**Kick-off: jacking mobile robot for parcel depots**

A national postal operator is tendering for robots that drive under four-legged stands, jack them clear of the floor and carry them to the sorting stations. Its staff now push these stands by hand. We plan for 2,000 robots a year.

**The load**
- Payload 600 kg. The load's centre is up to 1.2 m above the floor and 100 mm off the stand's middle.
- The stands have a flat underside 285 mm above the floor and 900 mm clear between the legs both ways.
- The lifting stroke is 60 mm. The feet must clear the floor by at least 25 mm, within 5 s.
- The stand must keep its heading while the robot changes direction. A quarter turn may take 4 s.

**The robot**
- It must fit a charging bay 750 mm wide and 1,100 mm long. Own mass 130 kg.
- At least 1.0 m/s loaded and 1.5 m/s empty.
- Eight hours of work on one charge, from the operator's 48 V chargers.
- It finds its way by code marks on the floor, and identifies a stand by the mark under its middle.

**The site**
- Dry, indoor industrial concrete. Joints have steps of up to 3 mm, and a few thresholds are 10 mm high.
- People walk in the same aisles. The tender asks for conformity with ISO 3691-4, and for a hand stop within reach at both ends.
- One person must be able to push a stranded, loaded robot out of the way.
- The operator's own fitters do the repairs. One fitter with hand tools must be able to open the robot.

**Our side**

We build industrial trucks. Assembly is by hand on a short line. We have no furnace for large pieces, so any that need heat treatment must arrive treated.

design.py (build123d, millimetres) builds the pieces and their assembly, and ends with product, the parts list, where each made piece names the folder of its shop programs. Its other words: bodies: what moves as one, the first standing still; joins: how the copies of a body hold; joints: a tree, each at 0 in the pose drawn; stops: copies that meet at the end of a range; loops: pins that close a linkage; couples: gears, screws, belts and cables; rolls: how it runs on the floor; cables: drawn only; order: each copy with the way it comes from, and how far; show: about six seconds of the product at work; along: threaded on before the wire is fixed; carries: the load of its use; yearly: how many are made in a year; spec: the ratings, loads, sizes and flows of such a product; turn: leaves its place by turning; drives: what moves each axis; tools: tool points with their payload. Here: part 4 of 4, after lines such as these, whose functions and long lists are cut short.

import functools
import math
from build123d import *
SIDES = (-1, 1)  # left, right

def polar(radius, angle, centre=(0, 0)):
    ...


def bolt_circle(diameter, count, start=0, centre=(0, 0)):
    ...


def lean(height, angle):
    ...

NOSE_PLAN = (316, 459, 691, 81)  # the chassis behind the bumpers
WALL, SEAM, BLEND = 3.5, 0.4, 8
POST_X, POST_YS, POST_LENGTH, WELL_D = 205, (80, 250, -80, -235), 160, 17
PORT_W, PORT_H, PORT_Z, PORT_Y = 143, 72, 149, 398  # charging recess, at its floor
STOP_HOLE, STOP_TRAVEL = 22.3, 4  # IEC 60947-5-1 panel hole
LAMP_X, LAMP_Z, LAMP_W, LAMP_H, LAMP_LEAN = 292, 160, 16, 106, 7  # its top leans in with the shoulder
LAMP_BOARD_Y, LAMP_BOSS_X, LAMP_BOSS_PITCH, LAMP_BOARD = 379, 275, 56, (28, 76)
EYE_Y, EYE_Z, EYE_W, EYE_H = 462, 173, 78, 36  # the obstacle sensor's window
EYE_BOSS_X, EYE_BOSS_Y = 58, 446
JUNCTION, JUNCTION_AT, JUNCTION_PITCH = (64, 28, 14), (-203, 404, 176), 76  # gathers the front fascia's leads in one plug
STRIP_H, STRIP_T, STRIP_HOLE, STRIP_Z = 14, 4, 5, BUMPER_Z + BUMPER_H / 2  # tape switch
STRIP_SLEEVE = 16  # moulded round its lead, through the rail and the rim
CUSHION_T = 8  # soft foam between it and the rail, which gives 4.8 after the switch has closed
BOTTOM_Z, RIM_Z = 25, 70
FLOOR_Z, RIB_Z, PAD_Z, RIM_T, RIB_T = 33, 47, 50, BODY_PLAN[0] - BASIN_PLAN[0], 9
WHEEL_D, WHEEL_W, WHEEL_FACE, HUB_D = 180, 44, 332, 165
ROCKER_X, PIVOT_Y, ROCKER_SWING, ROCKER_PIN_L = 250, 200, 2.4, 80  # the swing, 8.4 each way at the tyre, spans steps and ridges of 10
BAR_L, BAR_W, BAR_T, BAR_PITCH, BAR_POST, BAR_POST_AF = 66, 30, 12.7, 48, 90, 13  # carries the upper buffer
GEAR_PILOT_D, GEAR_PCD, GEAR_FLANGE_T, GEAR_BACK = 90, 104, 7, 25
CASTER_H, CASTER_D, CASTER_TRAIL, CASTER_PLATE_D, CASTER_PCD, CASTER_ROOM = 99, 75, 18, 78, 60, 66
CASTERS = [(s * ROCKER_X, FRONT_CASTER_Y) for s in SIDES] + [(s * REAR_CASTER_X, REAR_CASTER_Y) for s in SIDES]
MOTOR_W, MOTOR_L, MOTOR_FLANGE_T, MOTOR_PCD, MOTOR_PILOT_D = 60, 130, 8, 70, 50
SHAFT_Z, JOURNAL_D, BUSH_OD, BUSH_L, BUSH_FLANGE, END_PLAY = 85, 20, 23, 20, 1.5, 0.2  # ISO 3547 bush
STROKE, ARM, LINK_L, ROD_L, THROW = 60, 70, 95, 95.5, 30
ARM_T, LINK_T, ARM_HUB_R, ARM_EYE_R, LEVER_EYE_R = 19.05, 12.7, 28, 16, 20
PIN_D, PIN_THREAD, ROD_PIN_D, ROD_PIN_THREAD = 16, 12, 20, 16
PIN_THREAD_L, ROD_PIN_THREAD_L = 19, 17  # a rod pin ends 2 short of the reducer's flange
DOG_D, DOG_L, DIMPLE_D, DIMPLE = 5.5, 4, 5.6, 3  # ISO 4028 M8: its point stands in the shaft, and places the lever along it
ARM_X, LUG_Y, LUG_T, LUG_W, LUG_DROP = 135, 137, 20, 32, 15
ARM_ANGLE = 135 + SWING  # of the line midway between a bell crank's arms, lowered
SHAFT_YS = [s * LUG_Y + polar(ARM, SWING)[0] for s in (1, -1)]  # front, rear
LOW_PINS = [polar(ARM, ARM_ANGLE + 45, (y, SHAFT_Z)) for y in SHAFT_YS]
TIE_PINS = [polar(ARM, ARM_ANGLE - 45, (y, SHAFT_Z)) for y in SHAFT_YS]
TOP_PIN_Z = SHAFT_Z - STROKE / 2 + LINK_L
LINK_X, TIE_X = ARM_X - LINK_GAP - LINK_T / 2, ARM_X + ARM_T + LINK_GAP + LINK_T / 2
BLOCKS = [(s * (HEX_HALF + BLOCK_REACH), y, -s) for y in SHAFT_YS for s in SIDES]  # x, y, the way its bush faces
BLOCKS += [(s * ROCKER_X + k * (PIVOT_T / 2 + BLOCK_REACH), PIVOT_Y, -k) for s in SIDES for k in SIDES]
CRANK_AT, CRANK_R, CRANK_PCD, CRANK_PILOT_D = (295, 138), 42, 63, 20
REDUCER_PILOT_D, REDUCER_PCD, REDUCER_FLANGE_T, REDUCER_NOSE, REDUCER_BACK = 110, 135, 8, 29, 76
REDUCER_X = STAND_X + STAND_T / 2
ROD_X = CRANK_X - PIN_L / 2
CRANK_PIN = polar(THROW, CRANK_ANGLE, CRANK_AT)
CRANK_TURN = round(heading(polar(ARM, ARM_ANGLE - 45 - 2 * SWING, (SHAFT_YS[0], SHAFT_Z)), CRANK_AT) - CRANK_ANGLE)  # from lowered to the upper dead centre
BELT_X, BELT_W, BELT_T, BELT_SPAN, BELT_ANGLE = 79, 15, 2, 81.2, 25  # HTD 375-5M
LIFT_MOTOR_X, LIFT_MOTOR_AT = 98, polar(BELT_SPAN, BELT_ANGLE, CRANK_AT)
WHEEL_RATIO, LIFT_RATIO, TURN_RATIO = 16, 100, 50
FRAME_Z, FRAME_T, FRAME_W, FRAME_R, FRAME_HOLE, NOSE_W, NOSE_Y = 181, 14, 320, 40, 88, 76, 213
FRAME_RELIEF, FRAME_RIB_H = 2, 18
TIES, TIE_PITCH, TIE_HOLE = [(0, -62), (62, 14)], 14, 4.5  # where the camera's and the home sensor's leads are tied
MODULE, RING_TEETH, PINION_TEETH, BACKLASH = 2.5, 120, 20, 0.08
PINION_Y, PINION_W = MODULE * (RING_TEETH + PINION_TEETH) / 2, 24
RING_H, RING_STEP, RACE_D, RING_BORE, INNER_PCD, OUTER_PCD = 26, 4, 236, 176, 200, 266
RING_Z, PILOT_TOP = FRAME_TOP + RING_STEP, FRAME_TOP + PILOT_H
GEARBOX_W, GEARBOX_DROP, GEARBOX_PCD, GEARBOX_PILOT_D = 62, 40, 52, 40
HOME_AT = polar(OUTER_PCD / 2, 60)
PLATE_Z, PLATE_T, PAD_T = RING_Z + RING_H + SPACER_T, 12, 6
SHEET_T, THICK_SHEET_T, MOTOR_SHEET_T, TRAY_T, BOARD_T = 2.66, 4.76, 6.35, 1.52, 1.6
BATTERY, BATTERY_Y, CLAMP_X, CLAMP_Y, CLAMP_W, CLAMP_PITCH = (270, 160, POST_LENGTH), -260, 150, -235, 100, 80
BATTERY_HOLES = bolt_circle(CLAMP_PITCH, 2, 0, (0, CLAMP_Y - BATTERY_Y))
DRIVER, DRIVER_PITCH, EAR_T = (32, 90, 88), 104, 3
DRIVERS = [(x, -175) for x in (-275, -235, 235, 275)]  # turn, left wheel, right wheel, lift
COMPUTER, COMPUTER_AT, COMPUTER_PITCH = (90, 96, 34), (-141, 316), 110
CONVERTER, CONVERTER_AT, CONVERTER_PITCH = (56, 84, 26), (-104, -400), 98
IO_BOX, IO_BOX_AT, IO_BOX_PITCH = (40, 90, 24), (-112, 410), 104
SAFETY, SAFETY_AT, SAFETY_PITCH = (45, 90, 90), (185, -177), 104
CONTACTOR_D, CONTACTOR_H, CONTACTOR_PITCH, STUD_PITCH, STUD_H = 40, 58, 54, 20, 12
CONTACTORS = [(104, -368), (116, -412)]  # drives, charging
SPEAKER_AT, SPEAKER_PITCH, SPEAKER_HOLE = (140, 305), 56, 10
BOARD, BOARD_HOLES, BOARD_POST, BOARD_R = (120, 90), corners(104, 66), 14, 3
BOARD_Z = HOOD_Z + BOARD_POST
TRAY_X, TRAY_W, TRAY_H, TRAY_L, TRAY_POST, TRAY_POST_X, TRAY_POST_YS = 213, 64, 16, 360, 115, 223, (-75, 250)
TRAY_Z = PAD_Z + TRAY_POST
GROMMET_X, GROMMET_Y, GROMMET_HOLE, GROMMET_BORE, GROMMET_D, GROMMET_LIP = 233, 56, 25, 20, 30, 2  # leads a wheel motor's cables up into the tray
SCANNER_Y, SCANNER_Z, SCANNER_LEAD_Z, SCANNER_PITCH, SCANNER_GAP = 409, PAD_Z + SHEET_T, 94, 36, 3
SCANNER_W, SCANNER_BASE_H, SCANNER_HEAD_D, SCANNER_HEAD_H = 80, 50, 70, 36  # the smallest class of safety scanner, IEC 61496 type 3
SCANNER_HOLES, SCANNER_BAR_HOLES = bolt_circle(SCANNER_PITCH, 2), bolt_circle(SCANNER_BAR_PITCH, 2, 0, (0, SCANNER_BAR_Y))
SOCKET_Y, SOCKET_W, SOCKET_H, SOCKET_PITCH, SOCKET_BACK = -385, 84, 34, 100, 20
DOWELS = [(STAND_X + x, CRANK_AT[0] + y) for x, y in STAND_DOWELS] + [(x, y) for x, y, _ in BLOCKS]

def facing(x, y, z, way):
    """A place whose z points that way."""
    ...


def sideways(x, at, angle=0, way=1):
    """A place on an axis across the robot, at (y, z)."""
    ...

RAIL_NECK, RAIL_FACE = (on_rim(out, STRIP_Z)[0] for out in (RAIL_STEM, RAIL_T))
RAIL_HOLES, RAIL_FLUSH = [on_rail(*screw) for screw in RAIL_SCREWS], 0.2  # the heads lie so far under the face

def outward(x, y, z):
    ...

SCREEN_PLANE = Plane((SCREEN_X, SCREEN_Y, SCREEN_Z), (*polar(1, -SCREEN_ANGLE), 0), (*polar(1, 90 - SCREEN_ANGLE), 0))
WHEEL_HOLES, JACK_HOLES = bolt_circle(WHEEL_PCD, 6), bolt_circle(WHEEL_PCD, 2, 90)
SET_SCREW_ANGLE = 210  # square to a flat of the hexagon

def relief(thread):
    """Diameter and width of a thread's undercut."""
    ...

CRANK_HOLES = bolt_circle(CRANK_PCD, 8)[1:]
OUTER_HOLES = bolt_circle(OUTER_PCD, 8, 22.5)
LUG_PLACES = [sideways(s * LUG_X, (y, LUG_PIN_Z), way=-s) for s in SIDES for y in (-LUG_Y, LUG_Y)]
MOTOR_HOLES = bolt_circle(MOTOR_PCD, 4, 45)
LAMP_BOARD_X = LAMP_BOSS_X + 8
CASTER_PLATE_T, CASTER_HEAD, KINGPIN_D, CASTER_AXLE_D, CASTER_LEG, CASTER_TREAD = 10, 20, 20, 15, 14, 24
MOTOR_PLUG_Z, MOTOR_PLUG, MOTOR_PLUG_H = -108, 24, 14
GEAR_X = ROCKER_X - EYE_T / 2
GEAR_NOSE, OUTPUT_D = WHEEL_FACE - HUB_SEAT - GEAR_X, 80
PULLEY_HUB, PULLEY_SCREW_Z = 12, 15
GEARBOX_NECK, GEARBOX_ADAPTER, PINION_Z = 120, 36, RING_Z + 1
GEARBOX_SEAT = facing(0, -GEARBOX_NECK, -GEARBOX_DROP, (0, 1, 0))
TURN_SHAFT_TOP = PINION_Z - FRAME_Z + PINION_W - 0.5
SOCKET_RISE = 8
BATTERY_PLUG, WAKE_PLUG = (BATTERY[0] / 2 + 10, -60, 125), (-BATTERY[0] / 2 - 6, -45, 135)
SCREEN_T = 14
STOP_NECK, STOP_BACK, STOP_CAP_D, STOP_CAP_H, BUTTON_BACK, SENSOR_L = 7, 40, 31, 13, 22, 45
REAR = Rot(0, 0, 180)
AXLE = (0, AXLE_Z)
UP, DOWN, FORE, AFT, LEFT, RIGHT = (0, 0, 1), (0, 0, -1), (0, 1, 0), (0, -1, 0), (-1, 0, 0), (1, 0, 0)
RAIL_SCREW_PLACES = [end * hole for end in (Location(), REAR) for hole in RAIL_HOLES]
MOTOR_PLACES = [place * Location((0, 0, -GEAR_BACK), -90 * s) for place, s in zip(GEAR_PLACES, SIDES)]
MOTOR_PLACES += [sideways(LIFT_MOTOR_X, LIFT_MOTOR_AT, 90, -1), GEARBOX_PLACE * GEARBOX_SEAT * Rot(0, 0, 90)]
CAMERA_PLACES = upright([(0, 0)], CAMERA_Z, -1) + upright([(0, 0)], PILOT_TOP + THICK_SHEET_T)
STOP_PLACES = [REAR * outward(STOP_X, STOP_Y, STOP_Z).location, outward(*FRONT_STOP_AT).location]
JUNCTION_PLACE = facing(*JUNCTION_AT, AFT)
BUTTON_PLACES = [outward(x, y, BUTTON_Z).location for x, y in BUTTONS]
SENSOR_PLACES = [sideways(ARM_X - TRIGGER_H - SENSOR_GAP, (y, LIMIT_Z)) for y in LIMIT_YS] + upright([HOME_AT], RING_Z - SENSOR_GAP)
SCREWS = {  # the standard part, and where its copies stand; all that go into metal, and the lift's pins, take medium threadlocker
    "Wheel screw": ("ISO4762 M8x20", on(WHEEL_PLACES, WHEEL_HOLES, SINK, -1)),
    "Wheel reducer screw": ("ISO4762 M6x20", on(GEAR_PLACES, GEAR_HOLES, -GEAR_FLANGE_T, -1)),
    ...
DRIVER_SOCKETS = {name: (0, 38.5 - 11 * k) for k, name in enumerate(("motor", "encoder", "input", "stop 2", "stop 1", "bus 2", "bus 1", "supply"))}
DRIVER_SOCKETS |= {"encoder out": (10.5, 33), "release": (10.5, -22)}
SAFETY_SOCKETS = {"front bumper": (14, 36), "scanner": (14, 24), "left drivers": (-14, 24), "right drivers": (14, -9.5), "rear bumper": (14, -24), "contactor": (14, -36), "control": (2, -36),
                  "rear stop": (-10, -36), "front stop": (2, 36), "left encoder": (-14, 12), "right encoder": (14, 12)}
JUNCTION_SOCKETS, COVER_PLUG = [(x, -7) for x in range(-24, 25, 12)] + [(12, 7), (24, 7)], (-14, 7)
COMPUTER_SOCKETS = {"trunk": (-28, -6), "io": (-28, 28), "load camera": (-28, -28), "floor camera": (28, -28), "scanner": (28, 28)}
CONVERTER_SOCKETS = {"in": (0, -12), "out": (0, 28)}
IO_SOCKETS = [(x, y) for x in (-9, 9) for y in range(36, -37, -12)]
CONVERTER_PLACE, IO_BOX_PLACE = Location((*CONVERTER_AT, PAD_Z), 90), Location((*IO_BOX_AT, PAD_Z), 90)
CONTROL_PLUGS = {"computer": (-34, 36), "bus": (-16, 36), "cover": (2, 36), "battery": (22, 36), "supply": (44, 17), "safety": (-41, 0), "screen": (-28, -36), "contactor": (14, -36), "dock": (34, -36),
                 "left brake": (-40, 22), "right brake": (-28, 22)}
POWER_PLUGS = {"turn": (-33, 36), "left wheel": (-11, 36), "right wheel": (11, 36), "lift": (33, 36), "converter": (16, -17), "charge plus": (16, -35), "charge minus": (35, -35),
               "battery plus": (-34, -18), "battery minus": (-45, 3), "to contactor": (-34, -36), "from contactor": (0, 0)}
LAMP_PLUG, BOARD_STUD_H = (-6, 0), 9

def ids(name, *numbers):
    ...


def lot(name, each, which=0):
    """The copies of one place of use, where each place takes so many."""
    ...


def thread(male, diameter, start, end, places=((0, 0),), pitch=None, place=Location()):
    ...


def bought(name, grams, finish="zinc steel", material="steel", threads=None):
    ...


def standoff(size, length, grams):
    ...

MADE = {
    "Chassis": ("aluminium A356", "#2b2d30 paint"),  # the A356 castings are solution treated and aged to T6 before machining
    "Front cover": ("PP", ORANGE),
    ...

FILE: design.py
THREADS = {  # where made pieces screw together, and the one fine thread
    "Link pin": thread(True, PIN_THREAD, -relief(PIN_THREAD)[1], -PIN_THREAD_L),
    "Rod pin": thread(True, ROD_PIN_THREAD, -relief(ROD_PIN_THREAD)[1], -ROD_PIN_THREAD_L),
    "Bell crank": thread(False, PIN_THREAD, 0, ARM_T, [polar(ARM, s * 45) for s in SIDES]),
    "Drive lever": thread(False, ROD_PIN_THREAD, 0, ARM_T, [polar(ARM, -45)]),
    "Crank": thread(False, ROD_PIN_THREAD, 0, ARM_T, [(THROW, 0)]),
    "Lift frame": thread(False, 12, 0, FRAME_T, [HOME_AT], pitch=1) + [hole for place in LUG_PLACES for hole in thread(False, PIN_THREAD, 0, LUG_T, place=place)],
}
SERVO = "brushless servo motor 48 V 400 W, 1.27 N m, 3000 rpm, 60 mm frame, with absolute sine-cosine encoder, PL d, and 24 V 7 W spring brake of 1.3 N m"
WHEEL_GEAR = "planetary wheel reducer 16:1, 90 mm, flange output in taper roller bearings, lip seal"
LIFT_GEAR = "planetary reducer 100:1, 110 mm, 300 N m rated, 480 N m peak, flange output in a crossed roller bearing for 450 N m of tilt, shaft input"
TURN_GEAR = "right-angle hypoid gearbox with planetary input stage 50:1, 62 mm, 35 N m rated, 53 N m peak"
SLEWING = "sealed four-point slewing bearing 176 x 305 x 30, outer teeth module 2.5 x 120, with zero mark"
CASTER = "twin-wheel swivel caster 75 mm, crowned polyurethane treads of 70 Shore D, 400 kg"
STOP = "emergency stop switch 22 mm, 24 V 3 A, two break contacts, twist to release"
BOUGHT = {
    "Servo motor": bought(SERVO, 1300, "black paint", "aluminium"),
    "Servo rotor": bought(SERVO, 400, "steel"),
    "Wheel reducer": bought(WHEEL_GEAR, 1400, "aluminium", threads=thread(False, 5, -GEAR_BACK, 12 - GEAR_BACK, MOTOR_HOLES)),
    "Wheel flange": bought(WHEEL_GEAR, 1400, "steel", threads=thread(False, 8, GEAR_NOSE, GEAR_NOSE - 14, WHEEL_HOLES)),
    "Wheel input": bought(WHEEL_GEAR, 90, "steel"),
    "Lift reducer": bought(LIFT_GEAR, 4300, "#3a5f8f paint"),
    "Lift flange": bought(LIFT_GEAR, 1400, "steel", threads=thread(False, 8, REDUCER_NOSE, REDUCER_NOSE - 14, CRANK_HOLES)),
    "Lift input": bought(LIFT_GEAR, 170, "steel"),
    "Turn gearbox": bought(TURN_GEAR, 2200, "aluminium", threads=thread(False, 5, 0, -9, bolt_circle(GEARBOX_PCD, 4, 45)) + thread(False, 5, 0, 12, MOTOR_HOLES, place=GEARBOX_SEAT)),
    "Turn shaft": bought(TURN_GEAR, 290, "steel", threads=thread(False, 6, TURN_SHAFT_TOP, TURN_SHAFT_TOP - 14)),
    "Turn input": bought(TURN_GEAR, 90, "steel"),
    "Inner ring": bought(SLEWING, 3900, "steel"),
    "Toothed ring": bought(SLEWING, 5100, "steel", threads=thread(False, 8, RING_H, RING_H - 20, OUTER_HOLES)),
    "Caster plate": bought(CASTER, 430, threads=thread(False, 8, 0, -CASTER_PLATE_T, bolt_circle(CASTER_PCD, 4, 45))),
    "Caster fork": bought(CASTER, 510),
    "Caster wheels": bought(CASTER, 560, "dark grey plastic", "polyurethane"),
    "Large pulley": bought("timing pulley HTD 60-5M-15, bore 14 with keyway", 330, "aluminium", "aluminium", thread(False, 4, 15, 7, place=facing(0, 0, PULLEY_SCREW_Z, FORE))),
    "Small pulley": bought("timing pulley HTD 20-5M-15, bore 14 with keyway", 30, "aluminium", "aluminium", thread(False, 4, 14, 7, place=facing(0, 0, 0, FORE))),
    "Belt": bought("timing belt HTD 375-5M-15", 22, "black rubber", "rubber"),
    "Dowel": {"bought": "ISO2338 8x20"},
    "Ring dowel": {"bought": "ISO2338 8x20"},
    "Buffer": bought("polyurethane buffer 30 x 10, 90 Shore A, 6.5 kN at 2 mm, with M6 stud", 20, "black rubber", "rubber", thread(True, 6, 0, -10)),
    "Block bush": bought("flanged wrapped bush ISO 3547 20 x 23 x 21.5, PTFE lined", 20, "bronze", "bronze"),
    "Link bush": bought("flanged sintered bronze bush ISO 2795 16 x 22 x 16", 23, "bronze", "bronze"),
    "Rod bearing": bought("spherical plain bearing GE20 C, 20 x 35 x 16", 65, "steel"),
    "Guide bush": bought("wrapped bush ISO 3547 30 x 34 x 40, PTFE lined", 60, "bronze", "bronze"),
    "Slot washer": {"bought": "ISO7089 M8"},
    "Pinion washer": bought("large washer ISO 7093 M6", 3),
    "Cover screw": bought("socket cap screw M5 x 12 with captive washer, ISO 10644", 5, threads=thread(True, 5, -1, -12)),
    "Bar standoff": bought(f"steel hexagon post {BAR_POST_AF} across flats x {BAR_POST}, M8 male-female", 102, threads=thread(True, 8, 0, -16) + thread(False, 8, BAR_POST, BAR_POST - 20)),
    "Grommet": bought(f"open rubber grommet, bore {GROMMET_BORE}, for a {GROMMET_HOLE} hole in 1.5 sheet", 2, "black rubber", "rubber"),
    "Long standoff": standoff(5, POST_LENGTH, 38),
    "Tray standoff": standoff(5, TRAY_POST, 27),
    "Board standoff": standoff(3, BOARD_POST, 1),
    "Battery": bought("LiFePO4 battery pack 48 V 24 Ah with BMS protection on CAN, thermistor, shunt, 80 A fuse, isolating contactor, on-off input and 24 V charger wake input; 50 A, 100 A for 10 s", 10500, "#30507a paint", threads=thread(False, 5, BATTERY[2], BATTERY[2] - 12, BATTERY_HOLES)),
    "Servo driver": bought("servo driver 48 V, 12 A rated, 35 A peak, soft start, brake chopper, CAN, quick stop, two-channel safe torque off, safe 24 V brake output, 24 V forced brake release input, encoder loop-through, sensor input", 380, "black paint", "aluminium"),
    "Computer": bought("navigation computer 24 V 15 W with inertial sensor and WLAN radio", 450, "aluminium", "aluminium"),
    "Converter": bought("DC-DC converter 48 V to 24 V, 120 W, common minus", 220, "aluminium", "aluminium"),
    "IO box": bought("CAN input-output module 24 V 2 W, 14 ports", 150, "dark grey plastic", "PA6"),
    "Safety controller": bought("safety controller 24 V 4 W, ISO 13849 PL e, 16 inputs, 10 outputs of 0.5 A, contactor monitoring, two sine-cosine encoder inputs for safe speed, direction and ramp monitoring", 320, "#f2c012 plastic", "PC"),
    "Contactor": bought("sealed DC contactor 100 A, breaks 500 A at 60 V DC either way, coil 24 V 6 W, mirror contact", 190, "black plastic", "PA6"),
    "Junction block": bought("passive junction block 24 V, seven ports to one keyed 24-pole plug", 30, "dark grey plastic", "PA6"),
    "Speaker": bought("voice alarm speaker 66 mm, 24 V 5 W, with its own amplifier and message memory, four trigger inputs", 130, "black paint"),
    "Camera": bought("code reading camera 24 V 4 W with ring light", 130, "black paint", "aluminium"),
    "Scanner": bought("safety laser scanner 80 x 80 x 86, 24 V 4 W, PL d, 270 degrees, three protective fields to 3 m, two-channel field select inputs and field outputs", 600, "black plastic", "PC", thread(False, 4, 0, 10, SCANNER_HOLES)),
    "Obstacle sensor": bought("time-of-flight obstacle sensor 24 V 2 W", 70, "black plastic", "PC"),
    "Proximity sensor": bought("inductive proximity sensor M12 x 1, 24 V, 4 mm", 25, "chrome", "brass", thread(True, 12, 0, 5 - SENSOR_L, pitch=1)),
    "Sensor nut": {"bought": "ISO4035 M12x1"},
    "Charging socket": bought("floating charging socket 60 V 30 A, with two short pilot contacts of 3 A", 190, "black plastic", "PA6", thread(False, 4, 0, 8, bolt_circle(SOCKET_PITCH, 2))),
    "Tape switch": bought("safety edge tape switch 24 V, 14 x 4, four-wire, lead in a moulded sleeve", 60, "black rubber", "rubber"),
    "Switch cushion": bought(f"self-adhesive soft polyurethane foam tape {STRIP_H} x {CUSHION_T}, 100 kPa at 60% squeeze", 20, "black rubber", "foam"),
    "Screen": bought("touch screen module 4.3 inch, 24 V 2 W", 120, "#8fb0f0 plastic", "PC"),
    "Stop switch": bought(STOP, 30, "#f2c012 plastic", "PA6", thread(True, 22, 0, -16, pitch=1)),
    "Stop cap": bought(STOP, 10, "#e0202a plastic", "PA6"),
    "Stop nut": bought("panel nut M22 x 1", 3, "black plastic", "PA6", thread(False, 22, 0, 5, pitch=1)),
    "Lit button": bought("piezo push button 16 mm, 24 V, with ring light", 14, "chrome", "stainless steel", thread(True, 16, 0, -BUTTON_BACK, pitch=1)),
    "Dark button": bought("flush push button 16 mm, 24 V 2 A, closed while it is held", 12, "black paint", "aluminium", thread(True, 16, 0, -BUTTON_BACK, pitch=1)),
    "Button nut": bought("panel nut M16 x 1", 3, threads=thread(False, 16, 0, 3, pitch=1)),
}

HANDS = ("left", "right")
CORNERS = ("front left", "front right", "rear left", "rear right")
bodies, joints, loops, couples = {"chassis": ["Chassis-1"]}, [], [], []


def hinge(name, base, at, axis, members, **more):
    bodies[name] = members
    joints.append({"name": name, "type": "hinge", "on": base, "moves": name, "at": at, "axis": axis, **more})


for k, (s, hand) in enumerate(zip(SIDES, HANDS)):
    n = k + 1
    hinge(f"{hand} rocker", "chassis", (s * ROCKER_X, PIVOT_Y, SHAFT_Z), RIGHT,
          [f"{name}-{n}" for name in ("Rocker", "Rocker pin", "Wheel reducer", "Servo motor", "Caster plate")] + lot("Wheel reducer screw", 8, k) + lot("Motor screw", 4, k) + lot("Caster screw", 4, k),
          range=[-ROCKER_SWING, ROCKER_SWING], holds_by="load")
    hinge(f"{hand} wheel", f"{hand} rocker", (s * (WHEEL_FACE - WHEEL_W / 2), *AXLE), LEFT, [f"{name}-{n}" for name in ("Wheel flange", "Wheel hub", "Tyre", "Hub seal")] + lot("Wheel screw", 6, k))
    hinge(f"{hand} rotor", f"{hand} rocker", (s * (GEAR_X - GEAR_BACK), *AXLE), LEFT, [f"Servo rotor-{n}", f"Wheel input-{n}"])
    couples.append({"follows": f"{hand} rotor", "drive": f"{hand} wheel", "ratio": WHEEL_RATIO, "between": [f"Wheel input-{n}", f"Wheel flange-{n}"], "unit": True})
for n, (corner, (x, y), base) in enumerate(zip(CORNERS, CASTERS, ("left rocker", "right rocker", "chassis", "chassis")), 1):
    hinge(f"{corner} swivel", base, (x, y, CASTER_H - CASTER_PLATE_T), UP, [f"Caster fork-{n}"])
    hinge(f"{corner} caster", f"{corner} swivel", (x, y - CASTER_TRAIL, CASTER_D / 2), LEFT, [f"Caster wheels-{n}"])

bodies["lift frame"] = (["Lift frame-1", "Inner ring-1", "Turn gearbox-1", "Servo motor-4", "Camera plate-2", "Camera-2", "Proximity sensor-3", "Sensor nut-5", "Pinion guard-1"]
                        + [copy for name in ("Guide post", "Guide screw", "Guard screw") for copy in lot(name, 2)]
                        + lot("Ring screw", 8) + lot("Gearbox screw", 4) + lot("Motor screw", 4, 3) + lot("Camera screw", 2, 1) + lot("Camera plate screw", 4, 1) + lot("Link pin", 4, 1))
joints.append({"name": "lift", "type": "slide", "on": "chassis", "moves": "lift frame", "at": (0, 0, FRAME_Z), "axis": UP})
for k, end in enumerate(("front", "rear")):
    hinge(f"{end} shaft", "chassis", (0, SHAFT_YS[k], SHAFT_Z), RIGHT, [f"Cross shaft-{k + 1}"] + lot("Bell crank", 2, k) + lot("Arm set screw", 2, k) + lot("Link pin", 2, k) + lot("Link pin", 2, k + 4))
bodies["front shaft"] += ["Drive lever-1", "Arm set screw-5", "Rod pin-1", "Trigger screw-1"]
for k, corner in enumerate(CORNERS):
    x, (y, z) = SIDES[k % 2] * LINK_X, LOW_PINS[k // 2]
    hinge(f"{corner} link", f"{corner.split()[0]} shaft", (x, y, z), RIGHT, [f"Lift link-{k + 1}"] + ids("Link bush", k + 1, k + 5))
    loops.append({"between": [f"{corner} link", "lift frame"], "at": (x, y, TOP_PIN_Z), "axis": RIGHT})
for k, (s, hand) in enumerate(zip(SIDES, HANDS)):
    hinge(f"{hand} tie rod", "front shaft", (s * TIE_X, *TIE_PINS[0]), RIGHT, [f"Tie rod-{k + 1}"] + ids("Link bush", k + 9, k + 11))
    loops.append({"between": [f"{hand} tie rod", "rear shaft"], "at": (s * TIE_X, *TIE_PINS[1]), "axis": RIGHT})
hinge("crank", "chassis", (REDUCER_X, *CRANK_AT), RIGHT, ["Crank-1", "Lift flange-1", "Rod pin-2"] + lot("Crank screw", 7), range=[CRANK_TURN, 0])
hinge("rod", "crank", (ROD_X, *CRANK_PIN), RIGHT, ["Connecting rod-1"] + lot("Rod bearing", 2))
loops.append({"between": ["rod", "front shaft"], "at": (ROD_X, *TIE_PINS[0]), "axis": RIGHT})
hinge("lift pulley", "chassis", (BELT_X, *CRANK_AT), RIGHT, ["Lift input-1", "Large pulley-1", "Pulley set screw-1"])
hinge("lift rotor", "chassis", (BELT_X, *LIFT_MOTOR_AT), RIGHT, ["Servo rotor-3", "Small pulley-1", "Pulley set screw-2"])
hinge("turn", "lift frame", (0, 0, RING_Z), UP, ["Toothed ring-1", "Ring dowel-1", "Spacer-1", "Lift plate-1", "Pad-1"] + lot("Pad plug", 8) + lot("Spacer screw", 8) + lot("Plate screw", 8))
hinge("pinion", "lift frame", (0, PINION_Y, PINION_Z), UP, ["Pinion-1", "Turn shaft-1", "Pinion washer-1", "Pinion screw-1"])
hinge("turn rotor", "lift frame", tuple(MOTOR_PLACES[3].position), FORE, ["Servo rotor-4", "Turn input-1"])
couples += [
    {"follows": "lift pulley", "drive": "crank", "ratio": LIFT_RATIO, "between": ["Lift input-1", "Lift flange-1"], "unit": True},
    {"follows": "lift rotor", "drive": "lift pulley", "between": ["Small pulley-1", "Large pulley-1"], "belt": "Belt-1"},
    {"follows": "pinion", "drive": "turn", "ratio": -RING_TEETH / PINION_TEETH, "between": ["Pinion-1", "Toothed ring-1"]},
    {"follows": "turn rotor", "drive": "pinion", "ratio": TURN_RATIO, "between": ["Turn input-1", "Turn shaft-1"], "unit": True},
]
STOP_BUTTONS = ("stop button", "front stop button")
for n, (name, place, way) in enumerate(zip(STOP_BUTTONS, STOP_PLACES, (FORE, AFT)), 1):
    bodies[name] = [f"Stop cap-{n}"]
    joints.append({"name": name, "type": "slide", "on": "chassis", "moves": name, "at": tuple(place.position), "axis": way, "range": [0, STOP_TRAVEL]})  # it also twists to release


def put(what, way=UP, travel=260):
    return {"put": [what] if isinstance(what, str) else what, "from": way, "travel": travel}


def group(name, first, *steps):
    return {"group": name, "steps": [{"put": [first] if isinstance(first, str) else first}, *steps]}


def bushed_block(n):
    way = BLOCKS[n - 1][2]
    return [group(f"block {n}", f"Bearing block-{n}", put(f"Block bush-{n}", (way, 0, 0), 30)), put(f"@block {n}", (-way, 0, 0), 60)]


def motor_steps(n, way):
    return [put(ids("Servo motor", n) + ids("Servo rotor", n), way, 60), put(lot("Motor screw", 4, n - 1), way, 150)]


def cross_shaft_steps(k):
    steps, set_screw = [], (0, *polar(1, ARM_ANGLE + SET_SCREW_ANGLE))
    if k == 0:
        steps += [put("Drive lever-1", LEFT, 150), put("Arm set screw-5", set_screw, 30),
                  group("rod", "Connecting rod-1", put(lot("Rod bearing", 2), RIGHT, 30)), put("@rod", LEFT, 130), put("Rod pin-1", LEFT, 60)]
    for n, s in enumerate(SIDES, 2 * k + 1):
        out, inward = (s, 0, 0), (-s, 0, 0)
        steps += [group(f"link {n}", f"Lift link-{n}", put(f"Link bush-{n}", out, 30), put(f"Link bush-{n + 4}", inward, 30)),
                  group(f"arm {n}", f"Bell crank-{n}", put(f"@link {n}", inward, 30), put(f"Link pin-{n}", inward, 50), *[put("Trigger screw-1", inward, 30)] * (n == 2)),
                  put(f"@arm {n}", out, 90), put(f"Arm set screw-{n}", set_screw, 30), *bushed_block(n)]
    return [group(f"shaft {k + 1}", f"Cross shaft-{k + 1}", *steps), put(f"@shaft {k + 1}"), put(lot("Block screw", 4, k))]


def rocker_steps(k):
    n, inward = k + 1, (-SIDES[k], 0, 0)
    return [group(f"rocker {n}", f"Rocker-{n}", put(f"Rocker pin-{n}", inward, 80), *bushed_block(2 * k + 5), *bushed_block(2 * k + 6),
                  put([f"Wheel {name}-{n}" for name in ("reducer", "flange", "input")], inward, 100), put(lot("Wheel reducer screw", 8, k), inward, 50), *motor_steps(n, inward),
                  *caster_steps(k)),
            put(f"@rocker {n}"), put(lot("Block screw", 4, k + 2)), put(lot("Bar standoff", 2, k)),
            group(f"bar {n}", f"Buffer bar-{n}", put(f"Buffer-{2 * n}", DOWN, 30)), put(f"@bar {n}"), put(lot("Bar screw", 2, k))]


def rail_screw_steps(k):
    count = len(RAIL_HOLES)
    return [put(copy, [round(v, 4) for v in place.z_axis.direction], 30) for copy, place in zip(lot("Rail screw", count, k), RAIL_SCREW_PLACES[k * count:])]


def caster_steps(k):
    return [put([f"Caster {name}-{k + 1}" for name in ("plate", "fork", "wheels")], DOWN, 90), put(lot("Caster screw", 4, k), UP, 60)]


# For service the lift is lowered and the plate unscrewed. Each cover then comes off after four screws, and is unplugged while it is held 200 up:
# its leads have loops for that. Covers are plugged in the same way.
order = [
    {"put": ["Chassis-1"]}, put(ids("Buffer", 1, 3) + lot("Dowel", len(DOWELS))), *caster_steps(2), *caster_steps(3),
    group("floor camera", "Camera plate-1", put("Camera-1", DOWN, 30), put(lot("Camera screw", 2), DOWN, 40)), put("@floor camera"), put(lot("Camera plate screw", 4)),
    *[step for n in (1, 2) for step in (group(f"guide {n}", f"Guide sleeve-{n}", put(f"Guide bush-{2 * n - 1}", UP, 90), put(f"Guide bush-{2 * n}", UP, 50)), put(f"@guide {n}"))], put(lot("Sleeve screw", 8)),
    put("Speaker-1"), put(ids("Unit screw", *range(19, 23))), put("Harness bracket-1"), put(lot("Bracket screw", 2, 3)),
    group("lift drive", "Reducer stand-1", put(["Lift reducer-1", "Lift flange-1", "Lift input-1"], RIGHT, 90), put(lot("Lift reducer screw", 8), RIGHT, 130),
          put("Crank-1", LEFT, 50), put(lot("Crank screw", 7), LEFT, 50), put("Large pulley-1", RIGHT, 50), put("Pulley set screw-1", UP, 70)),
    put("@lift drive"), put(lot("Stand screw", 4)),
    *cross_shaft_steps(0), *cross_shaft_steps(1), put("Rod pin-2", LEFT, 60), *rocker_steps(0), *rocker_steps(1),
    group("lift motor", "Motor bracket-1", *motor_steps(3, RIGHT), put("Small pulley-1", LEFT, 50), put("Pulley set screw-2", UP, 40)),
    {"put": ["@lift motor"], "path": [(0, 20, 0), (0, 0, 200)]},
    {"put": ["Belt-1"], "in_place": "wound"},  # the endless belt is slipped over the pulleys with the motor slid back
    put(lot("Slot washer", 2), UP, 20), put(lot("Motor bracket screw", 2)),
    group("limit sensors", "Limit bracket-1", put(lot("Proximity sensor", 2), LEFT, 60), put(lot("Sensor nut", 2), RIGHT, 40), put(lot("Sensor nut", 2, 1), LEFT, 40)),
    {"put": ["@limit sensors"], "path": [(0, 2, 0), (0, 0, 200)]}, put(lot("Bracket screw", 2)),
    group("turn drive", ["Turn gearbox-1", "Turn shaft-1", "Turn input-1"], *motor_steps(4, AFT)),
    group("slewing ring", ["Inner ring-1", "Toothed ring-1"], put("Ring dowel-1", UP, 30)),
    group("frame", "Lift frame-1", put(lot("Guide post", 2), DOWN, 60), put(lot("Guide screw", 2), UP, 40), put("@turn drive", DOWN, 100), put(lot("Gearbox screw", 4), UP, 60),
          put("@slewing ring", UP, 50), put(lot("Ring screw", 8), UP, 60), put("Pinion-1", UP, 40), put("Pinion washer-1", UP, 20), put("Pinion screw-1", UP, 30),
          put("Pinion guard-1", FORE, 70), put(lot("Guard screw", 2), FORE, 30), put("Proximity sensor-3", DOWN, 160), put("Sensor nut-5", DOWN, 150),
          put("Camera plate-2", UP, 50), put(lot("Camera plate screw", 4, 1), UP, 50), put("Camera-2", UP, 50), put(lot("Camera screw", 2, 1), UP, 50)),
    put("@frame"),
    *[step for n, s in enumerate(SIDES, 1) for step in (
        put(ids("Link pin", n + 4, n + 6), (s, 0, 0), 220),
        group(f"tie rod {n}", f"Tie rod-{n}", put(ids("Link bush", n + 8, n + 10), (-s, 0, 0), 30)),
        {"put": [f"@tie rod {n}"], "path": [(s * 30, 0, 0), (0, 0, 120)]}, put(ids("Link pin", n + 8, n + 10), (s, 0, 0), 200),
        group(f"wheel {n}", f"Wheel hub-{n}", {"put": [f"Tyre-{n}"], "in_place": "poured"}),
        put(f"@wheel {n}", (s, 0, 0), 70), put(lot("Wheel screw", 6, n - 1), (s, 0, 0), 50), put(f"Hub seal-{n}", (s, 0, 0), 20),
        put(f"Wheel arch-{n}", (s, 0, 0), 70), put(lot("Arch screw", 2, n - 1)))],
    put(lot("Servo driver", 4) + ["Computer-1", "Converter-1", "IO box-1", "Safety controller-1"] + lot("Contactor", 2)), put(lot("Unit screw", 18) + ids("Unit screw", 23, 24)),
    put(lot("Board standoff", 8)), put(["Control board-1", "Power board-1"]), put(lot("Board screw", 8)),
    group("scanner", "Scanner bracket-1", put("Scanner-1", UP, 50), put(lot("Scanner screw", 2), DOWN, 30)),
    {"put": ["@scanner"], "path": [(0, 2, 22), (0, 4, 0), (0, 0, 200)]}, put(lot("Bracket screw", 2, 1)),
    group("socket", "Socket bracket-1", put("Charging socket-1", AFT, 30), put(lot("Socket screw", 2), FORE, 50)), put("@socket"), put(lot("Bracket screw", 2, 2)),
    put(lot("Long standoff", 10) + lot("Tray standoff", 4)), put(lot("Cable tray", 2)), put(lot("Tray screw", 4)), put(lot("Grommet", 2), UP, 30),
    put("Battery-1"), put("Battery plate-1"), put(lot("Battery screw", 4)),
    *[step for n, way in ((1, FORE), (2, AFT)) for step in (
        put(f"Bumper rail-{n}", way, 140), *rail_screw_steps(n - 1), put(f"Switch cushion-{n}", way, 140), put(f"Tape switch-{n}", way, 140), put(f"Bumper-{n}", way, 140))],
    group("front fascia", "Front fascia-1", put(["Left lens-1", "Right lens-1"], AFT, 130), put(["Stop switch-2", "Stop cap-2"], FORE, 120), put("Stop nut-2", AFT, 130),
          put(lot("Lamp board", 2) + ["Obstacle sensor-1", "Junction block-1"], AFT, 190),
          put(lot("Lamp screw", 4) + lot("Sensor screw", 4), AFT, 190), put(lot("Lit button", 2) + lot("Dark button", 2), FORE, 50), put(lot("Button nut", 4), AFT, 180)),
    group("front cover", "Front cover-1", put("@front fascia", FORE, 200), put(lot("Fascia screw", 2), UP, 30), put(lot("Foot screw", 2), AFT, 30)),
    group("rear fascia", "Rear fascia-1", put("Screen-1", FORE, 180), put(["Stop switch-1", "Stop cap-1"], AFT, 120), put("Stop nut-1", FORE, 120)),
    group("rear cover", "Rear cover-1", put("@rear fascia", AFT, 200), put(lot("Fascia screw", 2, 1), UP, 30), put(lot("Foot screw", 2, 1), FORE, 30)),
    {"put": ["@front cover"], "path": [(0, 60, 0), (0, 0, 200)]}, {"put": ["@rear cover"], "path": [(0, -40, 0), (0, 0, 200)]}, put(lot("Cover screw", 8), UP, 60),
    put("Spacer-1", UP, 40), put(lot("Spacer screw", 8), UP, 50), put("Lift plate-1", UP, 40), put(lot("Plate screw", 8), UP, 40), put("Pad-1", UP, 20), put(lot("Pad plug", 8), UP, 20),
]

def cable(d, points, colour="black", rides=("chassis", 0)):
    """Runs from plug to plug round the corners given. It rides on a body up to the corner of that number; the bend after the lift frame is a wide loop."""
    points = [Vector(p) for p in points]
    ways = [(b - a).normalized() for a, b in zip(points, points[1:])]
    stations = [(0, points[0], ways[0])]
    for k, (before, after) in enumerate(zip(ways, ways[1:]), 1):
        loop = rides == ("lift frame", k - 1)
        reach = lean(LOOP_R if loop else CABLE_BEND * d, before.get_angle(after) / 2)
        stations += [(k - loop, points[k] - before * reach, before), (k, points[k] + after * reach, after)]
    stations.append((len(ways), points[-1], ways[-1]))
    return {"d": d, "finish": f"{colour} rubber", "through": [[rides[0] if k <= rides[1] else "chassis", [round(v, 2) for v in at], [round(v, 3) for v in way]] for k, at, way in stations]}


def spot(place, x, y, z):
    return tuple((place * Pos(x, y, z)).position)


def rise(plug, z):
    return [plug, (*plug[:2], z)]


def drop(z, plug):
    return rise(plug, z)[::-1]


def driver(n, socket):
    return spot(Pos(*DRIVERS[n], PAD_Z), *DRIVER_SOCKETS[socket], DRIVER[2] + SOCKET_RISE)


def computer(socket):
    return spot(Pos(*COMPUTER_AT, PAD_Z), *COMPUTER_SOCKETS[socket], COMPUTER[2] + SOCKET_RISE)


def converter(socket):
    return spot(CONVERTER_PLACE, *CONVERTER_SOCKETS[socket], CONVERTER[2] + SOCKET_RISE)


def port(n):
    return spot(IO_BOX_PLACE, *IO_SOCKETS[n], IO_BOX[2] + SOCKET_RISE)


def control(plug):
    return spot(Pos(*CASTERS[2], BOARD_Z), *CONTROL_PLUGS[plug], BOARD_T)


def power(plug):
    return spot(Pos(*CASTERS[3], BOARD_Z), *POWER_PLUGS[plug], BOARD_T)


def lug(name):
    """On a stud of the power board."""
    return spot(Pos(power(name)), 0, 0, BOARD_STUD_H)


def safety(socket):
    return spot(Pos(*SAFETY_AT, RIM_Z), *SAFETY_SOCKETS[socket], SAFETY[2] + SOCKET_RISE)


def battery(side):
    return spot(Pos(0, BATTERY_Y + side * PAIR_PITCH / 2, PAD_Z), *BATTERY_PLUG)


def stud(n, side):
    return spot(Pos(*CONTACTORS[n], PAD_Z), side * STUD_PITCH / 2, 0, CONTACTOR_H + STUD_H)


def coil(n, side):
    return spot(Pos(*CONTACTORS[n], PAD_Z), side * STUD_PITCH / 2, PAIR_PITCH, CONTACTOR_H)


def motor(n, side, lead):
    """One of the two leads that leave a servo's plug block along its axis; toward the shaft, if the length is positive."""
    return [spot(MOTOR_PLACES[n], side * PAIR_PITCH / 2, (MOTOR_W + MOTOR_PLUG_H) / 2, MOTOR_PLUG_Z + math.copysign(MOTOR_PLUG / 2, lead) + run) for run in (0, lead)]


def tail(place, back, lead):
    """A lead that leaves the back of a sensor or switch."""
    return [spot(place, 0, 0, -back), spot(place, 0, 0, -back - lead)]


def lamp(side):
    return tail(outward(side * (LAMP_BOARD_X + LAMP_PLUG[0]), LAMP_BOARD_Y, LAMP_Z).location, BOARD_T, 22)


def bumper_lead(end):
    return tail(facing(0, end * (NOSE_PLAN[1] + RAIL_FACE), STRIP_Z, (0, end, 0)), STRIP_SLEEVE, 10)


def dock(height, lead):
    return tail(sideways(0, (SOCKET_Y + SOCKET_BACK - 5.5, PORT_Z + height), way=-math.copysign(1, lead)), 28, abs(lead))


def junction(at, lead):
    """A lead into the junction block."""
    return [spot(JUNCTION_PLACE, *at, JUNCTION[2] + SOCKET_RISE + run) for run in (lead, 0)]


def cover_plug(side, lead):
    return junction((COVER_PLUG[0] + side * PAIR_PITCH / 2, COVER_PLUG[1]), lead)[::-1]


def in_tray(x, d, start=TRAY_POST_YS[1], over=0):
    """Rearward along a tray, on its floor or over a layer of that thickness."""
    return [(x, y, TRAY_Z + TRAY_T + over + d / 2 + 0.5) for y in (start, TRAY_POST_YS[0])]


def through_grommet(side, out, start, end):
    """Up into a tray from below, outboard of the lift's tie rod."""
    return [(side * (GROMMET_X + out), GROMMET_Y + out, z) for z in (start, end)]


def before_battery(z, start, end):
    return [(x, CROSS_Y, z) for x in (start, end)]


def behind_battery(z, start, end):
    return [(x, BACK_Y, z) for x in (start, end)]


def lift_loop(start, z, end):
    """From the lift frame to the harness bracket, where it is tied at the left end only."""
    return [start, *before_battery(z, start[0], end)]


def tied(n, side=0):
    """A 3 mm lead along the lift frame's underside, past a tie."""
    return [(TIES[n][0] + 2 * side, TIES[n][1] - 12 * s, FRAME_Z + FRAME_RELIEF - 2.3) for s in SIDES]


def past_the_stand(x, y, z):
    """Forward under the lift reducer, and up behind the scanner."""
    return [(x, 345, 76), (x, y, z)]


CABLE_BEND, LOOP_R, PAIR_PITCH = 3.4, 80, 11  # bend over diameter; the radius of the loops that flex at each lift; two leads from one plug
CROSS_Y, BACK_Y = -171, -347  # the ways across, before and behind the battery

# Rails
#   48 V   battery, 24 Ah, 50 A and 100 A for 10 s, behind its own 80 A fuse; 10 mm2 to the power board's studs. The left lit button switches it on and off.
#   48 V   drives, through Contactor-1 on 10 mm2. Each driver has its own fuse, XT60 plug and 2 x 2.5 mm2: wheels 30 A (29 A at peak torque and full speed),
#          lift and turn 15 A (7 and 10 A at their limits); 75 A with all four at once
#   48 V   charging, 20 A on 4 mm2, through Contactor-2 and a 25 A fuse. The socket is dead until the dock bridges its two short pilot contacts and the control
#          board, after the handshake with charger and BMS, switches the coil on. The charge ends and the contactor opens before undocking; its mirror is read back.
#   24 V   converter, 5 A, fed through a 5 A fuse; 5 A fuse on the control board (3.7 A drawn): computer, IO box, screen, safety controller, coils, the drivers' logic, the four brakes
#   24 V   pilot, 1.5 A fuse: the dock, or the hand charger's plug, puts its own 24 V on that bridge. It wakes the BMS and feeds the coil and the standby rail,
#          so a flat battery is charged through the socket like any other. The pack switches itself off at 10%, or after 30 minutes in a latched stop.
#   24 V   standby, by diodes from converter or pilot: the control board's 3.3 V converter (0.5 A), and the brake release (1 A fuse, 0.6 A drawn)
# Each servo has a 9 mm cable for phases and brake (4 x 1.5 + 2 x 0.5 mm2) and a screened 5 mm one for its encoder. Its driver's safe brake output lifts the brake.
# Brake release: while the right dark button is held, the standby rail lies on both wheel drivers' forced release inputs, by a 3 mm lead each. They pass it
#   straight to the brakes, with Contactor-1 open and whatever stop is latched; the safety controller sees it and keeps the torque off. 110 N then roll the loaded robot.
# CAN is one line, with 120 ohms switched in at both ends: lift, right wheel, left wheel and turn driver, control board (short stub to the BMS), computer, IO box.
# Stop circuit: both contacts of both stop switches, both tape switches, the scanner's field outputs and field select inputs, and both wheel encoders (looped
#   through their drivers) are wired to the safety controller; no firmware or bus lies between.
#   Field      it orders the drivers' quick stop and watches the standstill; Contactor-1 stays in (category 2, IEC 60204-1). 2 s after the field has cleared it
#              tells the control board, and the robot drives on by itself.
#   Stop       quick stop, then both channels of safe torque off, which also drops the brakes, and Contactor-1 (category 1)
#   Bumper     torque off, brakes and Contactor-1 at once (category 0); so also a speed over its limit, and a quick stop that falls behind its ramp
#   The last two latch. The right lit button clears the latch, if the contactor's mirror contact has closed, whatever is in the field. It starts nothing:
#   the field stop holds the robot until whoever pressed it has stepped away.
# Travel: empty 1.77 m/s, loaded 1.2 m/s; it starts at 0.5 and brakes at 0.8 m/s2, in the quick stop too. The safety controller picks the field by the measured
#   speed. Each field covers 0.25 s of response and a loaded stop on the brakes alone, at 0.77 m/s2:
#   to 0.3 m/s   0.25 m, as narrow as the body, for racks; it stands after 0.13 m
#   to 1.2 m/s   1.5 m; 1.24 m
#   to 1.8 m/s   2.7 m; 2.55 m
#   astern       only to dock, or 150 mm for a run-up once a scanner watches the rear; held to 0.05 m/s. It stands after 4.8 mm; the bumper gives 8.5, and 3.7 of that is air.
#   Loaded it climbs 2 mm from rest, and 10 mm from 0.6 m/s.
# Control board: screen, BMS, dock, Contactor-2, brake release. Computer: both cameras, the scanner's data. Turn driver: the plate's home sensor.
# IO box: the lift's two end sensors, the speaker's supply and triggers; through the junction block the lamps, the obstacle sensor and the left dark button
#   (lift by hand). There is no fan.
# Cables are tied to the trays, the harness bracket and the lift frame; the ties, cable lugs and free plugs are left out
cables = [
    # Supply
    cable(7, [battery(-1), *drop(161, lug("battery plus"))], "red"),
    cable(7, [battery(1), *drop(162, lug("battery minus"))]),
    cable(7, [*rise(lug("to contactor"), 170), *drop(152, stud(0, 1))], "red"),
    cable(7, [*rise(stud(0, -1), 212), *drop(188, lug("from contactor"))], "red"),
    cable(5, [*dock(-5, 34), (84, -391, 144), *drop(144, stud(1, -1))], "red"),
    cable(5, [*rise(stud(1, 1), 154), *drop(156, lug("charge plus"))], "red"),
    cable(5, [*dock(5, 38), (89, -374, 157), (219, -385, 174), *drop(157, lug("charge minus"))]),
    cable(8.5, [*rise(power("turn"), 185), (155, -174, 165), *before_battery(112, 152, -160), (-197, -200, 151), (-235, -233, 195), *drop(163, driver(0, "supply"))], "red"),
    cable(8.5, [*rise(power("left wheel"), 195), (171, -133, 202), *before_battery(123, 135, -151), *drop(219, driver(1, "supply"))], "red"),
    *[cable(8.5, [*rise(power(name), 178), *drop(178, driver(n, "supply"))], "red") for n, name in ((2, "right wheel"), (3, "lift"))],
    cable(4, [*rise(power("converter"), 158), *behind_battery(140, 158, -86), *drop(130, converter("in"))], "red"),
    cable(4, [*rise(converter("out"), 125), *drop(170, control("supply"))], "red"),
    # Motors and encoders
    *[cable(9, [*motor(n, -s, 63), *through_grommet(s, -2.5, 148, 211), *in_tray(s * 236, 9, -46), *drop(188, driver(n + 1, "motor"))], "orange", (f"{HANDS[n]} rocker", 0)) for n, s in enumerate(SIDES)],
    *[cable(5, [*motor(n, s, 64), *through_grommet(s, 3.5, 146, 199), (s * 244, 20, 190), *in_tray(s * 245, 5, -25), (s * 243, -131, 170), *drop(161, driver(n + 1, "encoder"))], "green", (f"{HANDS[n]} rocker", 0)) for n, s in enumerate(SIDES)],
    cable(9, [*motor(2, -1, -45), *in_tray(268, 9), *drop(189, driver(3, "motor"))], "orange"),
    cable(5, [*motor(2, 1, -10), (250, 328, 160), (262, 305, 164), *in_tray(259, 5, 275), (266, -126, 182), *drop(185, driver(3, "encoder"))], "green"),
    cable(9, [*lift_loop(motor(3, -1, -1)[0], 160, -160), (-204, -156, 175), *drop(199, driver(0, "motor"))], "orange", ("lift frame", 0)),
    cable(5, [*lift_loop(motor(3, 1, -1)[0], 149, -167), (-225, -159, 164), *drop(173, driver(0, "encoder"))], "green", ("lift frame", 0)),
    # Stop circuit
    cable(4, [*tail(STOP_PLACES[0], STOP_BACK, 18), (-140, -356, 126), *behind_battery(75, -109, 0), (60, -356, 188), (138, -347, 202), *drop(200, safety("rear stop"))], "yellow"),
    cable(4, [*tail(STOP_PLACES[1], STOP_BACK, 42), (225, 272, 196), (150, 278, 198), (150, 314, 190), (210, 305, 203), (245, 262, 205), *in_tray(256, 4, 205, 5), (240, -100, 203), *drop(205, safety("front stop"))], "yellow"),
    cable(3, [*bumper_lead(1), (26, 416, STRIP_Z), (71, 416, 70), (185, 408, 92), (240, 368, 140), (246, 290, 169), *in_tray(250, 3), (241, -110, 193), *drop(200, safety("front bumper"))], "yellow"),
    cable(3, [*bumper_lead(-1), (37, -412, 62), (69, -380, 94), *behind_battery(116, 91, 130), (185, -365, 146), (192, -274, 177), (195, -213, 190), *drop(182, safety("rear bumper"))], "yellow"),
    cable(4, [*tail(sideways(0, (SCANNER_Y, SCANNER_LEAD_Z), way=-1), SCANNER_W / 2, 102), (203, 391, 125), (255, 340, 145), (253, 286, 169), *in_tray(254, 4), (251, -115, 181), *drop(206, safety("scanner"))], "yellow"),
    cable(4, [*rise(safety("left drivers"), 190), (151, -172, 178), *before_battery(133, 132, -145), (-169, -173, 145), *drop(167, driver(1, "stop 1"))], "yellow"),
    cable(4, [*rise(safety("right drivers"), 184), *drop(184, driver(2, "stop 1"))], "yellow"),
    *[cable(4, [*rise(driver(n, "stop 2"), 162), *drop(162, driver(n + 1, "stop 2"))], "yellow") for n in (0, 2)],
    cable(3, [*rise(coil(0, 1), 118), (147, -337, 134), (165, -306, 152), (187, -283, 168), *drop(184, safety("contactor"))], "yellow"),
    cable(4, [*rise(safety("control"), 191), *before_battery(195, 150, -162), (-190, -260, 185), *drop(170, control("safety"))], "yellow"),
    cable(4, [*rise(driver(1, "encoder out"), 185), *before_battery(202, -175, 150), *drop(205, safety("left encoder"))], "green"),
    cable(4, [*rise(driver(2, "encoder out"), 186), *drop(186, safety("right encoder"))], "green"),
    # Brake release
    cable(3, [*rise(control("left brake"), 148), (-215, -250, 170), *drop(162, driver(1, "release"))], "red"),
    cable(3, [*rise(control("right brake"), 200), *behind_battery(208, -140, 140), (240, -260, 200), *drop(190, driver(2, "release"))], "red"),
    # CAN bus
    cable(4, [*rise(control("bus"), 160), (-263, -221, 184), *drop(165, driver(0, "bus 1"))], "purple"),
    *[cable(4, [*rise(driver(n, "bus 2"), 162), *drop(162, driver(n + 1, "bus 2"))], "purple") for n in (0, 2)],
    cable(4, [*rise(driver(1, "bus 1"), 172), *before_battery(187, -170, 160), (200, -188, 190), *drop(192, driver(2, "bus 1"))], "purple"),
    cable(5, [*rise(computer("trunk"), 135), (-253, 295, 178), *in_tray(-257, 5), (-258, -130, 198), *drop(181, control("computer"))], "purple"),
    cable(5, [*rise(computer("io"), 112), *drop(112, port(0))], "purple"),
    cable(4, [*tail(sideways(WAKE_PLUG[0], (BATTERY_Y + WAKE_PLUG[1], PAD_Z + WAKE_PLUG[2])), 0, 15), *drop(179, control("battery"))], "purple"),
    # Control board
    cable(3, [*tail(REAR * SCREEN_PLANE.location, WALL + SCREEN_T, 19), (-85, -400, 180), (-79, -363, 191), *drop(190, control("screen"))]),
    cable(3, [*dock(0, -107), *drop(146, control("dock"))]),
    cable(3, [*rise(coil(1, -1), 119), *behind_battery(128, 129, -94), *drop(152, control("contactor"))]),
    # Computer and home sensor
    cable(3, [*tail(CAMERA_PLACES[0], 2, 12.5), (-60, 21, 107), (-100, 81, 75), (-105, 130, 59), (-105, 234, 68), (-108, 269, 101), *drop(111, computer("floor camera"))], "blue"),
    cable(3, [*tail(CAMERA_PLACES[1], 2, 20), *lift_loop(tied(0, -1)[1], 176, -187), (-224, -166, 182), (-265, -143, 190), *in_tray(-264, 3)[::-1], (-255, 288, 183), *drop(148, computer("load camera"))], "blue", ("lift frame", 2)),
    cable(4, [*tail(sideways(0, (SCANNER_Y, SCANNER_LEAD_Z)), SCANNER_W / 2, 10), (-62, 386, 100), *drop(110, computer("scanner"))], "blue"),
    cable(3, [*tail(SENSOR_PLACES[2], SENSOR_L, 16), (66, 10, 151), *tied(1), tied(0, 1)[0], *lift_loop(tied(0, 1)[1], 170, -180), (-230, -163, 175), *drop(173, driver(0, "input"))], rides=("lift frame", 6)),
    # IO box
    cable(3, [*tail(SENSOR_PLACES[0], SENSOR_L, 37), (38, 215, 106), (36, 245, 91), *past_the_stand(36, 351, 110), *drop(110, port(6))]),
    cable(3, [*tail(SENSOR_PLACES[1], SENSOR_L, 21), (41, 253, 77), *past_the_stand(41, 353, 116), *drop(116, port(5))]),
    cable(3, [*rise((*SPEAKER_AT, PAD_Z + 27), 100), (135, 412, 101), (56, 410, 101), (50, 354, 124), *drop(125, port(4))]),
    # Front fascia: its leads are clipped to it and end in the junction block, from whose plug two service loops lead into the chassis
    cable(7, [*cover_plug(1, 106), (-115, 265, 180), *drop(153, port(1))]),
    cable(4, [*cover_plug(-1, 41), (-275, 332, 150), (-280, 255, 139), (-215, 299, 144), (-247, 346, 172), *in_tray(-252, 4), (-257, -126, 180), *drop(171, control("cover"))]),
    cable(3, [*lamp(-1), *junction(JUNCTION_SOCKETS[0], 25)]),
    cable(3, [*lamp(1), (262, 372, 195), (220, 372, 212), (-138, 390, 211), (-160, 383, 194), *junction(JUNCTION_SOCKETS[5], 23)]),
    cable(3, [*tail(BUTTON_PLACES[0], BUTTON_BACK, 66), *junction(JUNCTION_SOCKETS[3], 19)]),
    cable(3, [*tail(BUTTON_PLACES[1], BUTTON_BACK, 19), (-49, 381, 159), (-120, 363, 149), *junction(JUNCTION_SOCKETS[1], 26)]),
    cable(3, [*tail(BUTTON_PLACES[2], BUTTON_BACK, 52), *junction(JUNCTION_SOCKETS[4], 13)]),
    cable(3, [*tail(BUTTON_PLACES[3], BUTTON_BACK, 13), (99, 410, 177), (-93, 357, 185), *junction(JUNCTION_SOCKETS[6], 22)]),
    cable(3, [*tail(outward(0, EYE_BOSS_Y, EYE_Z).location, 10, 34), (-66, 364, 189), *junction(JUNCTION_SOCKETS[2], 21)]),
]

# The load's centre lies at most 1.2 m over the floor and 100 mm off the plate's axis: the rear casters lift in a quick stop from 144 mm on.
# Steps of 10 mm suit only loads with their centre under 0.7 m; taller ones need a floor with steps under 3 mm.
# The route map bars all loaded robots from 10 mm thresholds until ramps are agreed and tested.
PAYLOAD, CRANK_TORQUE = 600, 230  # the lift driver's current limit; over about 240 a jam at mid-stroke overloads the reducer's bearing
product = {
    "name": "Jacking warehouse robot, 600 kg",
    "yearly": 2000,
    "pieces": {
        **{name: {"folder": name.lower().replace(" ", "_"), "material": material, "finish": finish, **({"threads": THREADS[name]} if name in THREADS else {})} for name, (material, finish) in MADE.items()},
        **BOUGHT,
        **{name: {"bought": standard} for name, (standard, _) in SCREWS.items()},
        "Arm set screw": bought("dog point set screw ISO 4028 M8 x 16", 4, "blackened steel", threads=thread(True, 8, 0, DOG_L - 16)),
        "Wheel screw": {"bought": SCREWS["Wheel screw"][0], "finish": "blackened steel"},
    },
    "bodies": bodies,
    "joins": [
        *[[f"Block bush-{n}", f"Bearing block-{n}", "press"] for n in range(1, 9)],
        *[[f"Link bush-{n + k}", f"Lift link-{n}", "press"] for n in range(1, 5) for k in (0, 4)],
        *[join for n in (1, 2) for join in (
            [f"Link bush-{n + 8}", f"Tie rod-{n}", "press"], [f"Link bush-{n + 10}", f"Tie rod-{n}", "press"],
            [f"Rod bearing-{n}", "Connecting rod-1", "press"], [f"Guide post-{n}", "Lift frame-1", "press"],
            *[[copy, f"Guide sleeve-{n}", "press"] for copy in lot("Guide bush", 2, n - 1)],
            [f"Rocker pin-{n}", f"Rocker-{n}", "press"],
            [f"Tyre-{n}", f"Wheel hub-{n}", "overmould"], [f"Hub seal-{n}", f"Wheel hub-{n}", "glue"],
            [f"Switch cushion-{n}", f"Bumper rail-{n}", "glue"], [f"Tape switch-{n}", f"Switch cushion-{n}", "glue"], [f"Bumper-{n}", f"Bumper rail-{n}", "snap"])],
        *[[copy, "Chassis-1", "press"] for copy in lot("Dowel", len(DOWELS))], ["Ring dowel-1", "Toothed ring-1", "press"],
        ["Pad-1", "Lift plate-1", "glue"], *[[copy, "Pad-1", "press"] for copy in lot("Pad plug", 8)],  # the plugs are prised out to reach the plate's screws
        ["Left lens-1", "Front fascia-1", "glue"], ["Right lens-1", "Front fascia-1", "glue"], ["Screen-1", "Rear fascia-1", "glue"],
    ],
    "joints": joints,
    "loops": loops,
    "couples": couples,
    "stops": [
        *[{"joint": f"{hand} rocker", "at": -s * ROCKER_SWING, "between": [f"Rocker-{k + 1}", f"Buffer-{2 * k + j + 1}"]} for k, hand in enumerate(HANDS) for j, s in enumerate(SIDES)],
        *[{"joint": name, "at": at, "between": [f"Stop cap-{n}", f"Stop switch-{n}"]} for n, name in enumerate(STOP_BUTTONS, 1) for at in (0, STOP_TRAVEL)],
    ],
    "drives": [  # 1.27 N m rated and 3.8 peak at 3000 rpm; lift and turn are held to what their gearing bears
        *[{"joint": f"{hand} wheel", "by": [f"Servo motor-{n}", f"Servo rotor-{n}"], "rated": 19, "peak": 57, "speed": 1125, "brake": True} for n, hand in enumerate(HANDS, 1)],
        {"joint": "crank", "by": ["Servo motor-3", "Servo rotor-3"], "rated": CRANK_TORQUE, "peak": CRANK_TORQUE, "speed": 60, "brake": True},  # 7.5 kN on the lift at mid-stroke
        {"joint": "turn", "by": ["Servo motor-4", "Servo rotor-4"], "rated": 180, "peak": 300, "speed": 60, "brake": True},
    ],
    "tools": [{"on": "Pad-1", "at": (0, 0, PLATE_Z + PLATE_T + PAD_T), "payload_kg": PAYLOAD}],
    "rolls": {"along": FORE, "wheels": [[f"{hand} wheel", f"Tyre-{n}"] for n, hand in enumerate(HANDS, 1)] + [[f"{corner} caster", f"Caster wheels-{n}"] for n, corner in enumerate(CORNERS, 1)]},
    "carries": [{"on": ["Pad-1"], "newtons": round(PAYLOAD * 9.81)}],
    "cables": cables,
    "order": order,
    "show": [
        {"move": {"roll": 500}, "seconds": 1.2},
        {"move": {"crank": CRANK_TURN}, "seconds": 3},
        {"move": {"turn": 90}, "seconds": 1.6},
        {"move": {"roll": 1000}, "seconds": 1.2},
        {"move": {"crank": 0, "turn": 180}, "seconds": 3},
    ],
    "spec": {
        "size": [675, 964, 257], "grams": 130000, "volts": 48, "run_hours": 8,
        "work": [{"drive": "crank", "by": "motor", "out": "lift", "travel": STROKE, "newtons": round(PAYLOAD * 9.81), "rated": 1000 * CRANK_TORQUE}],
    },
}
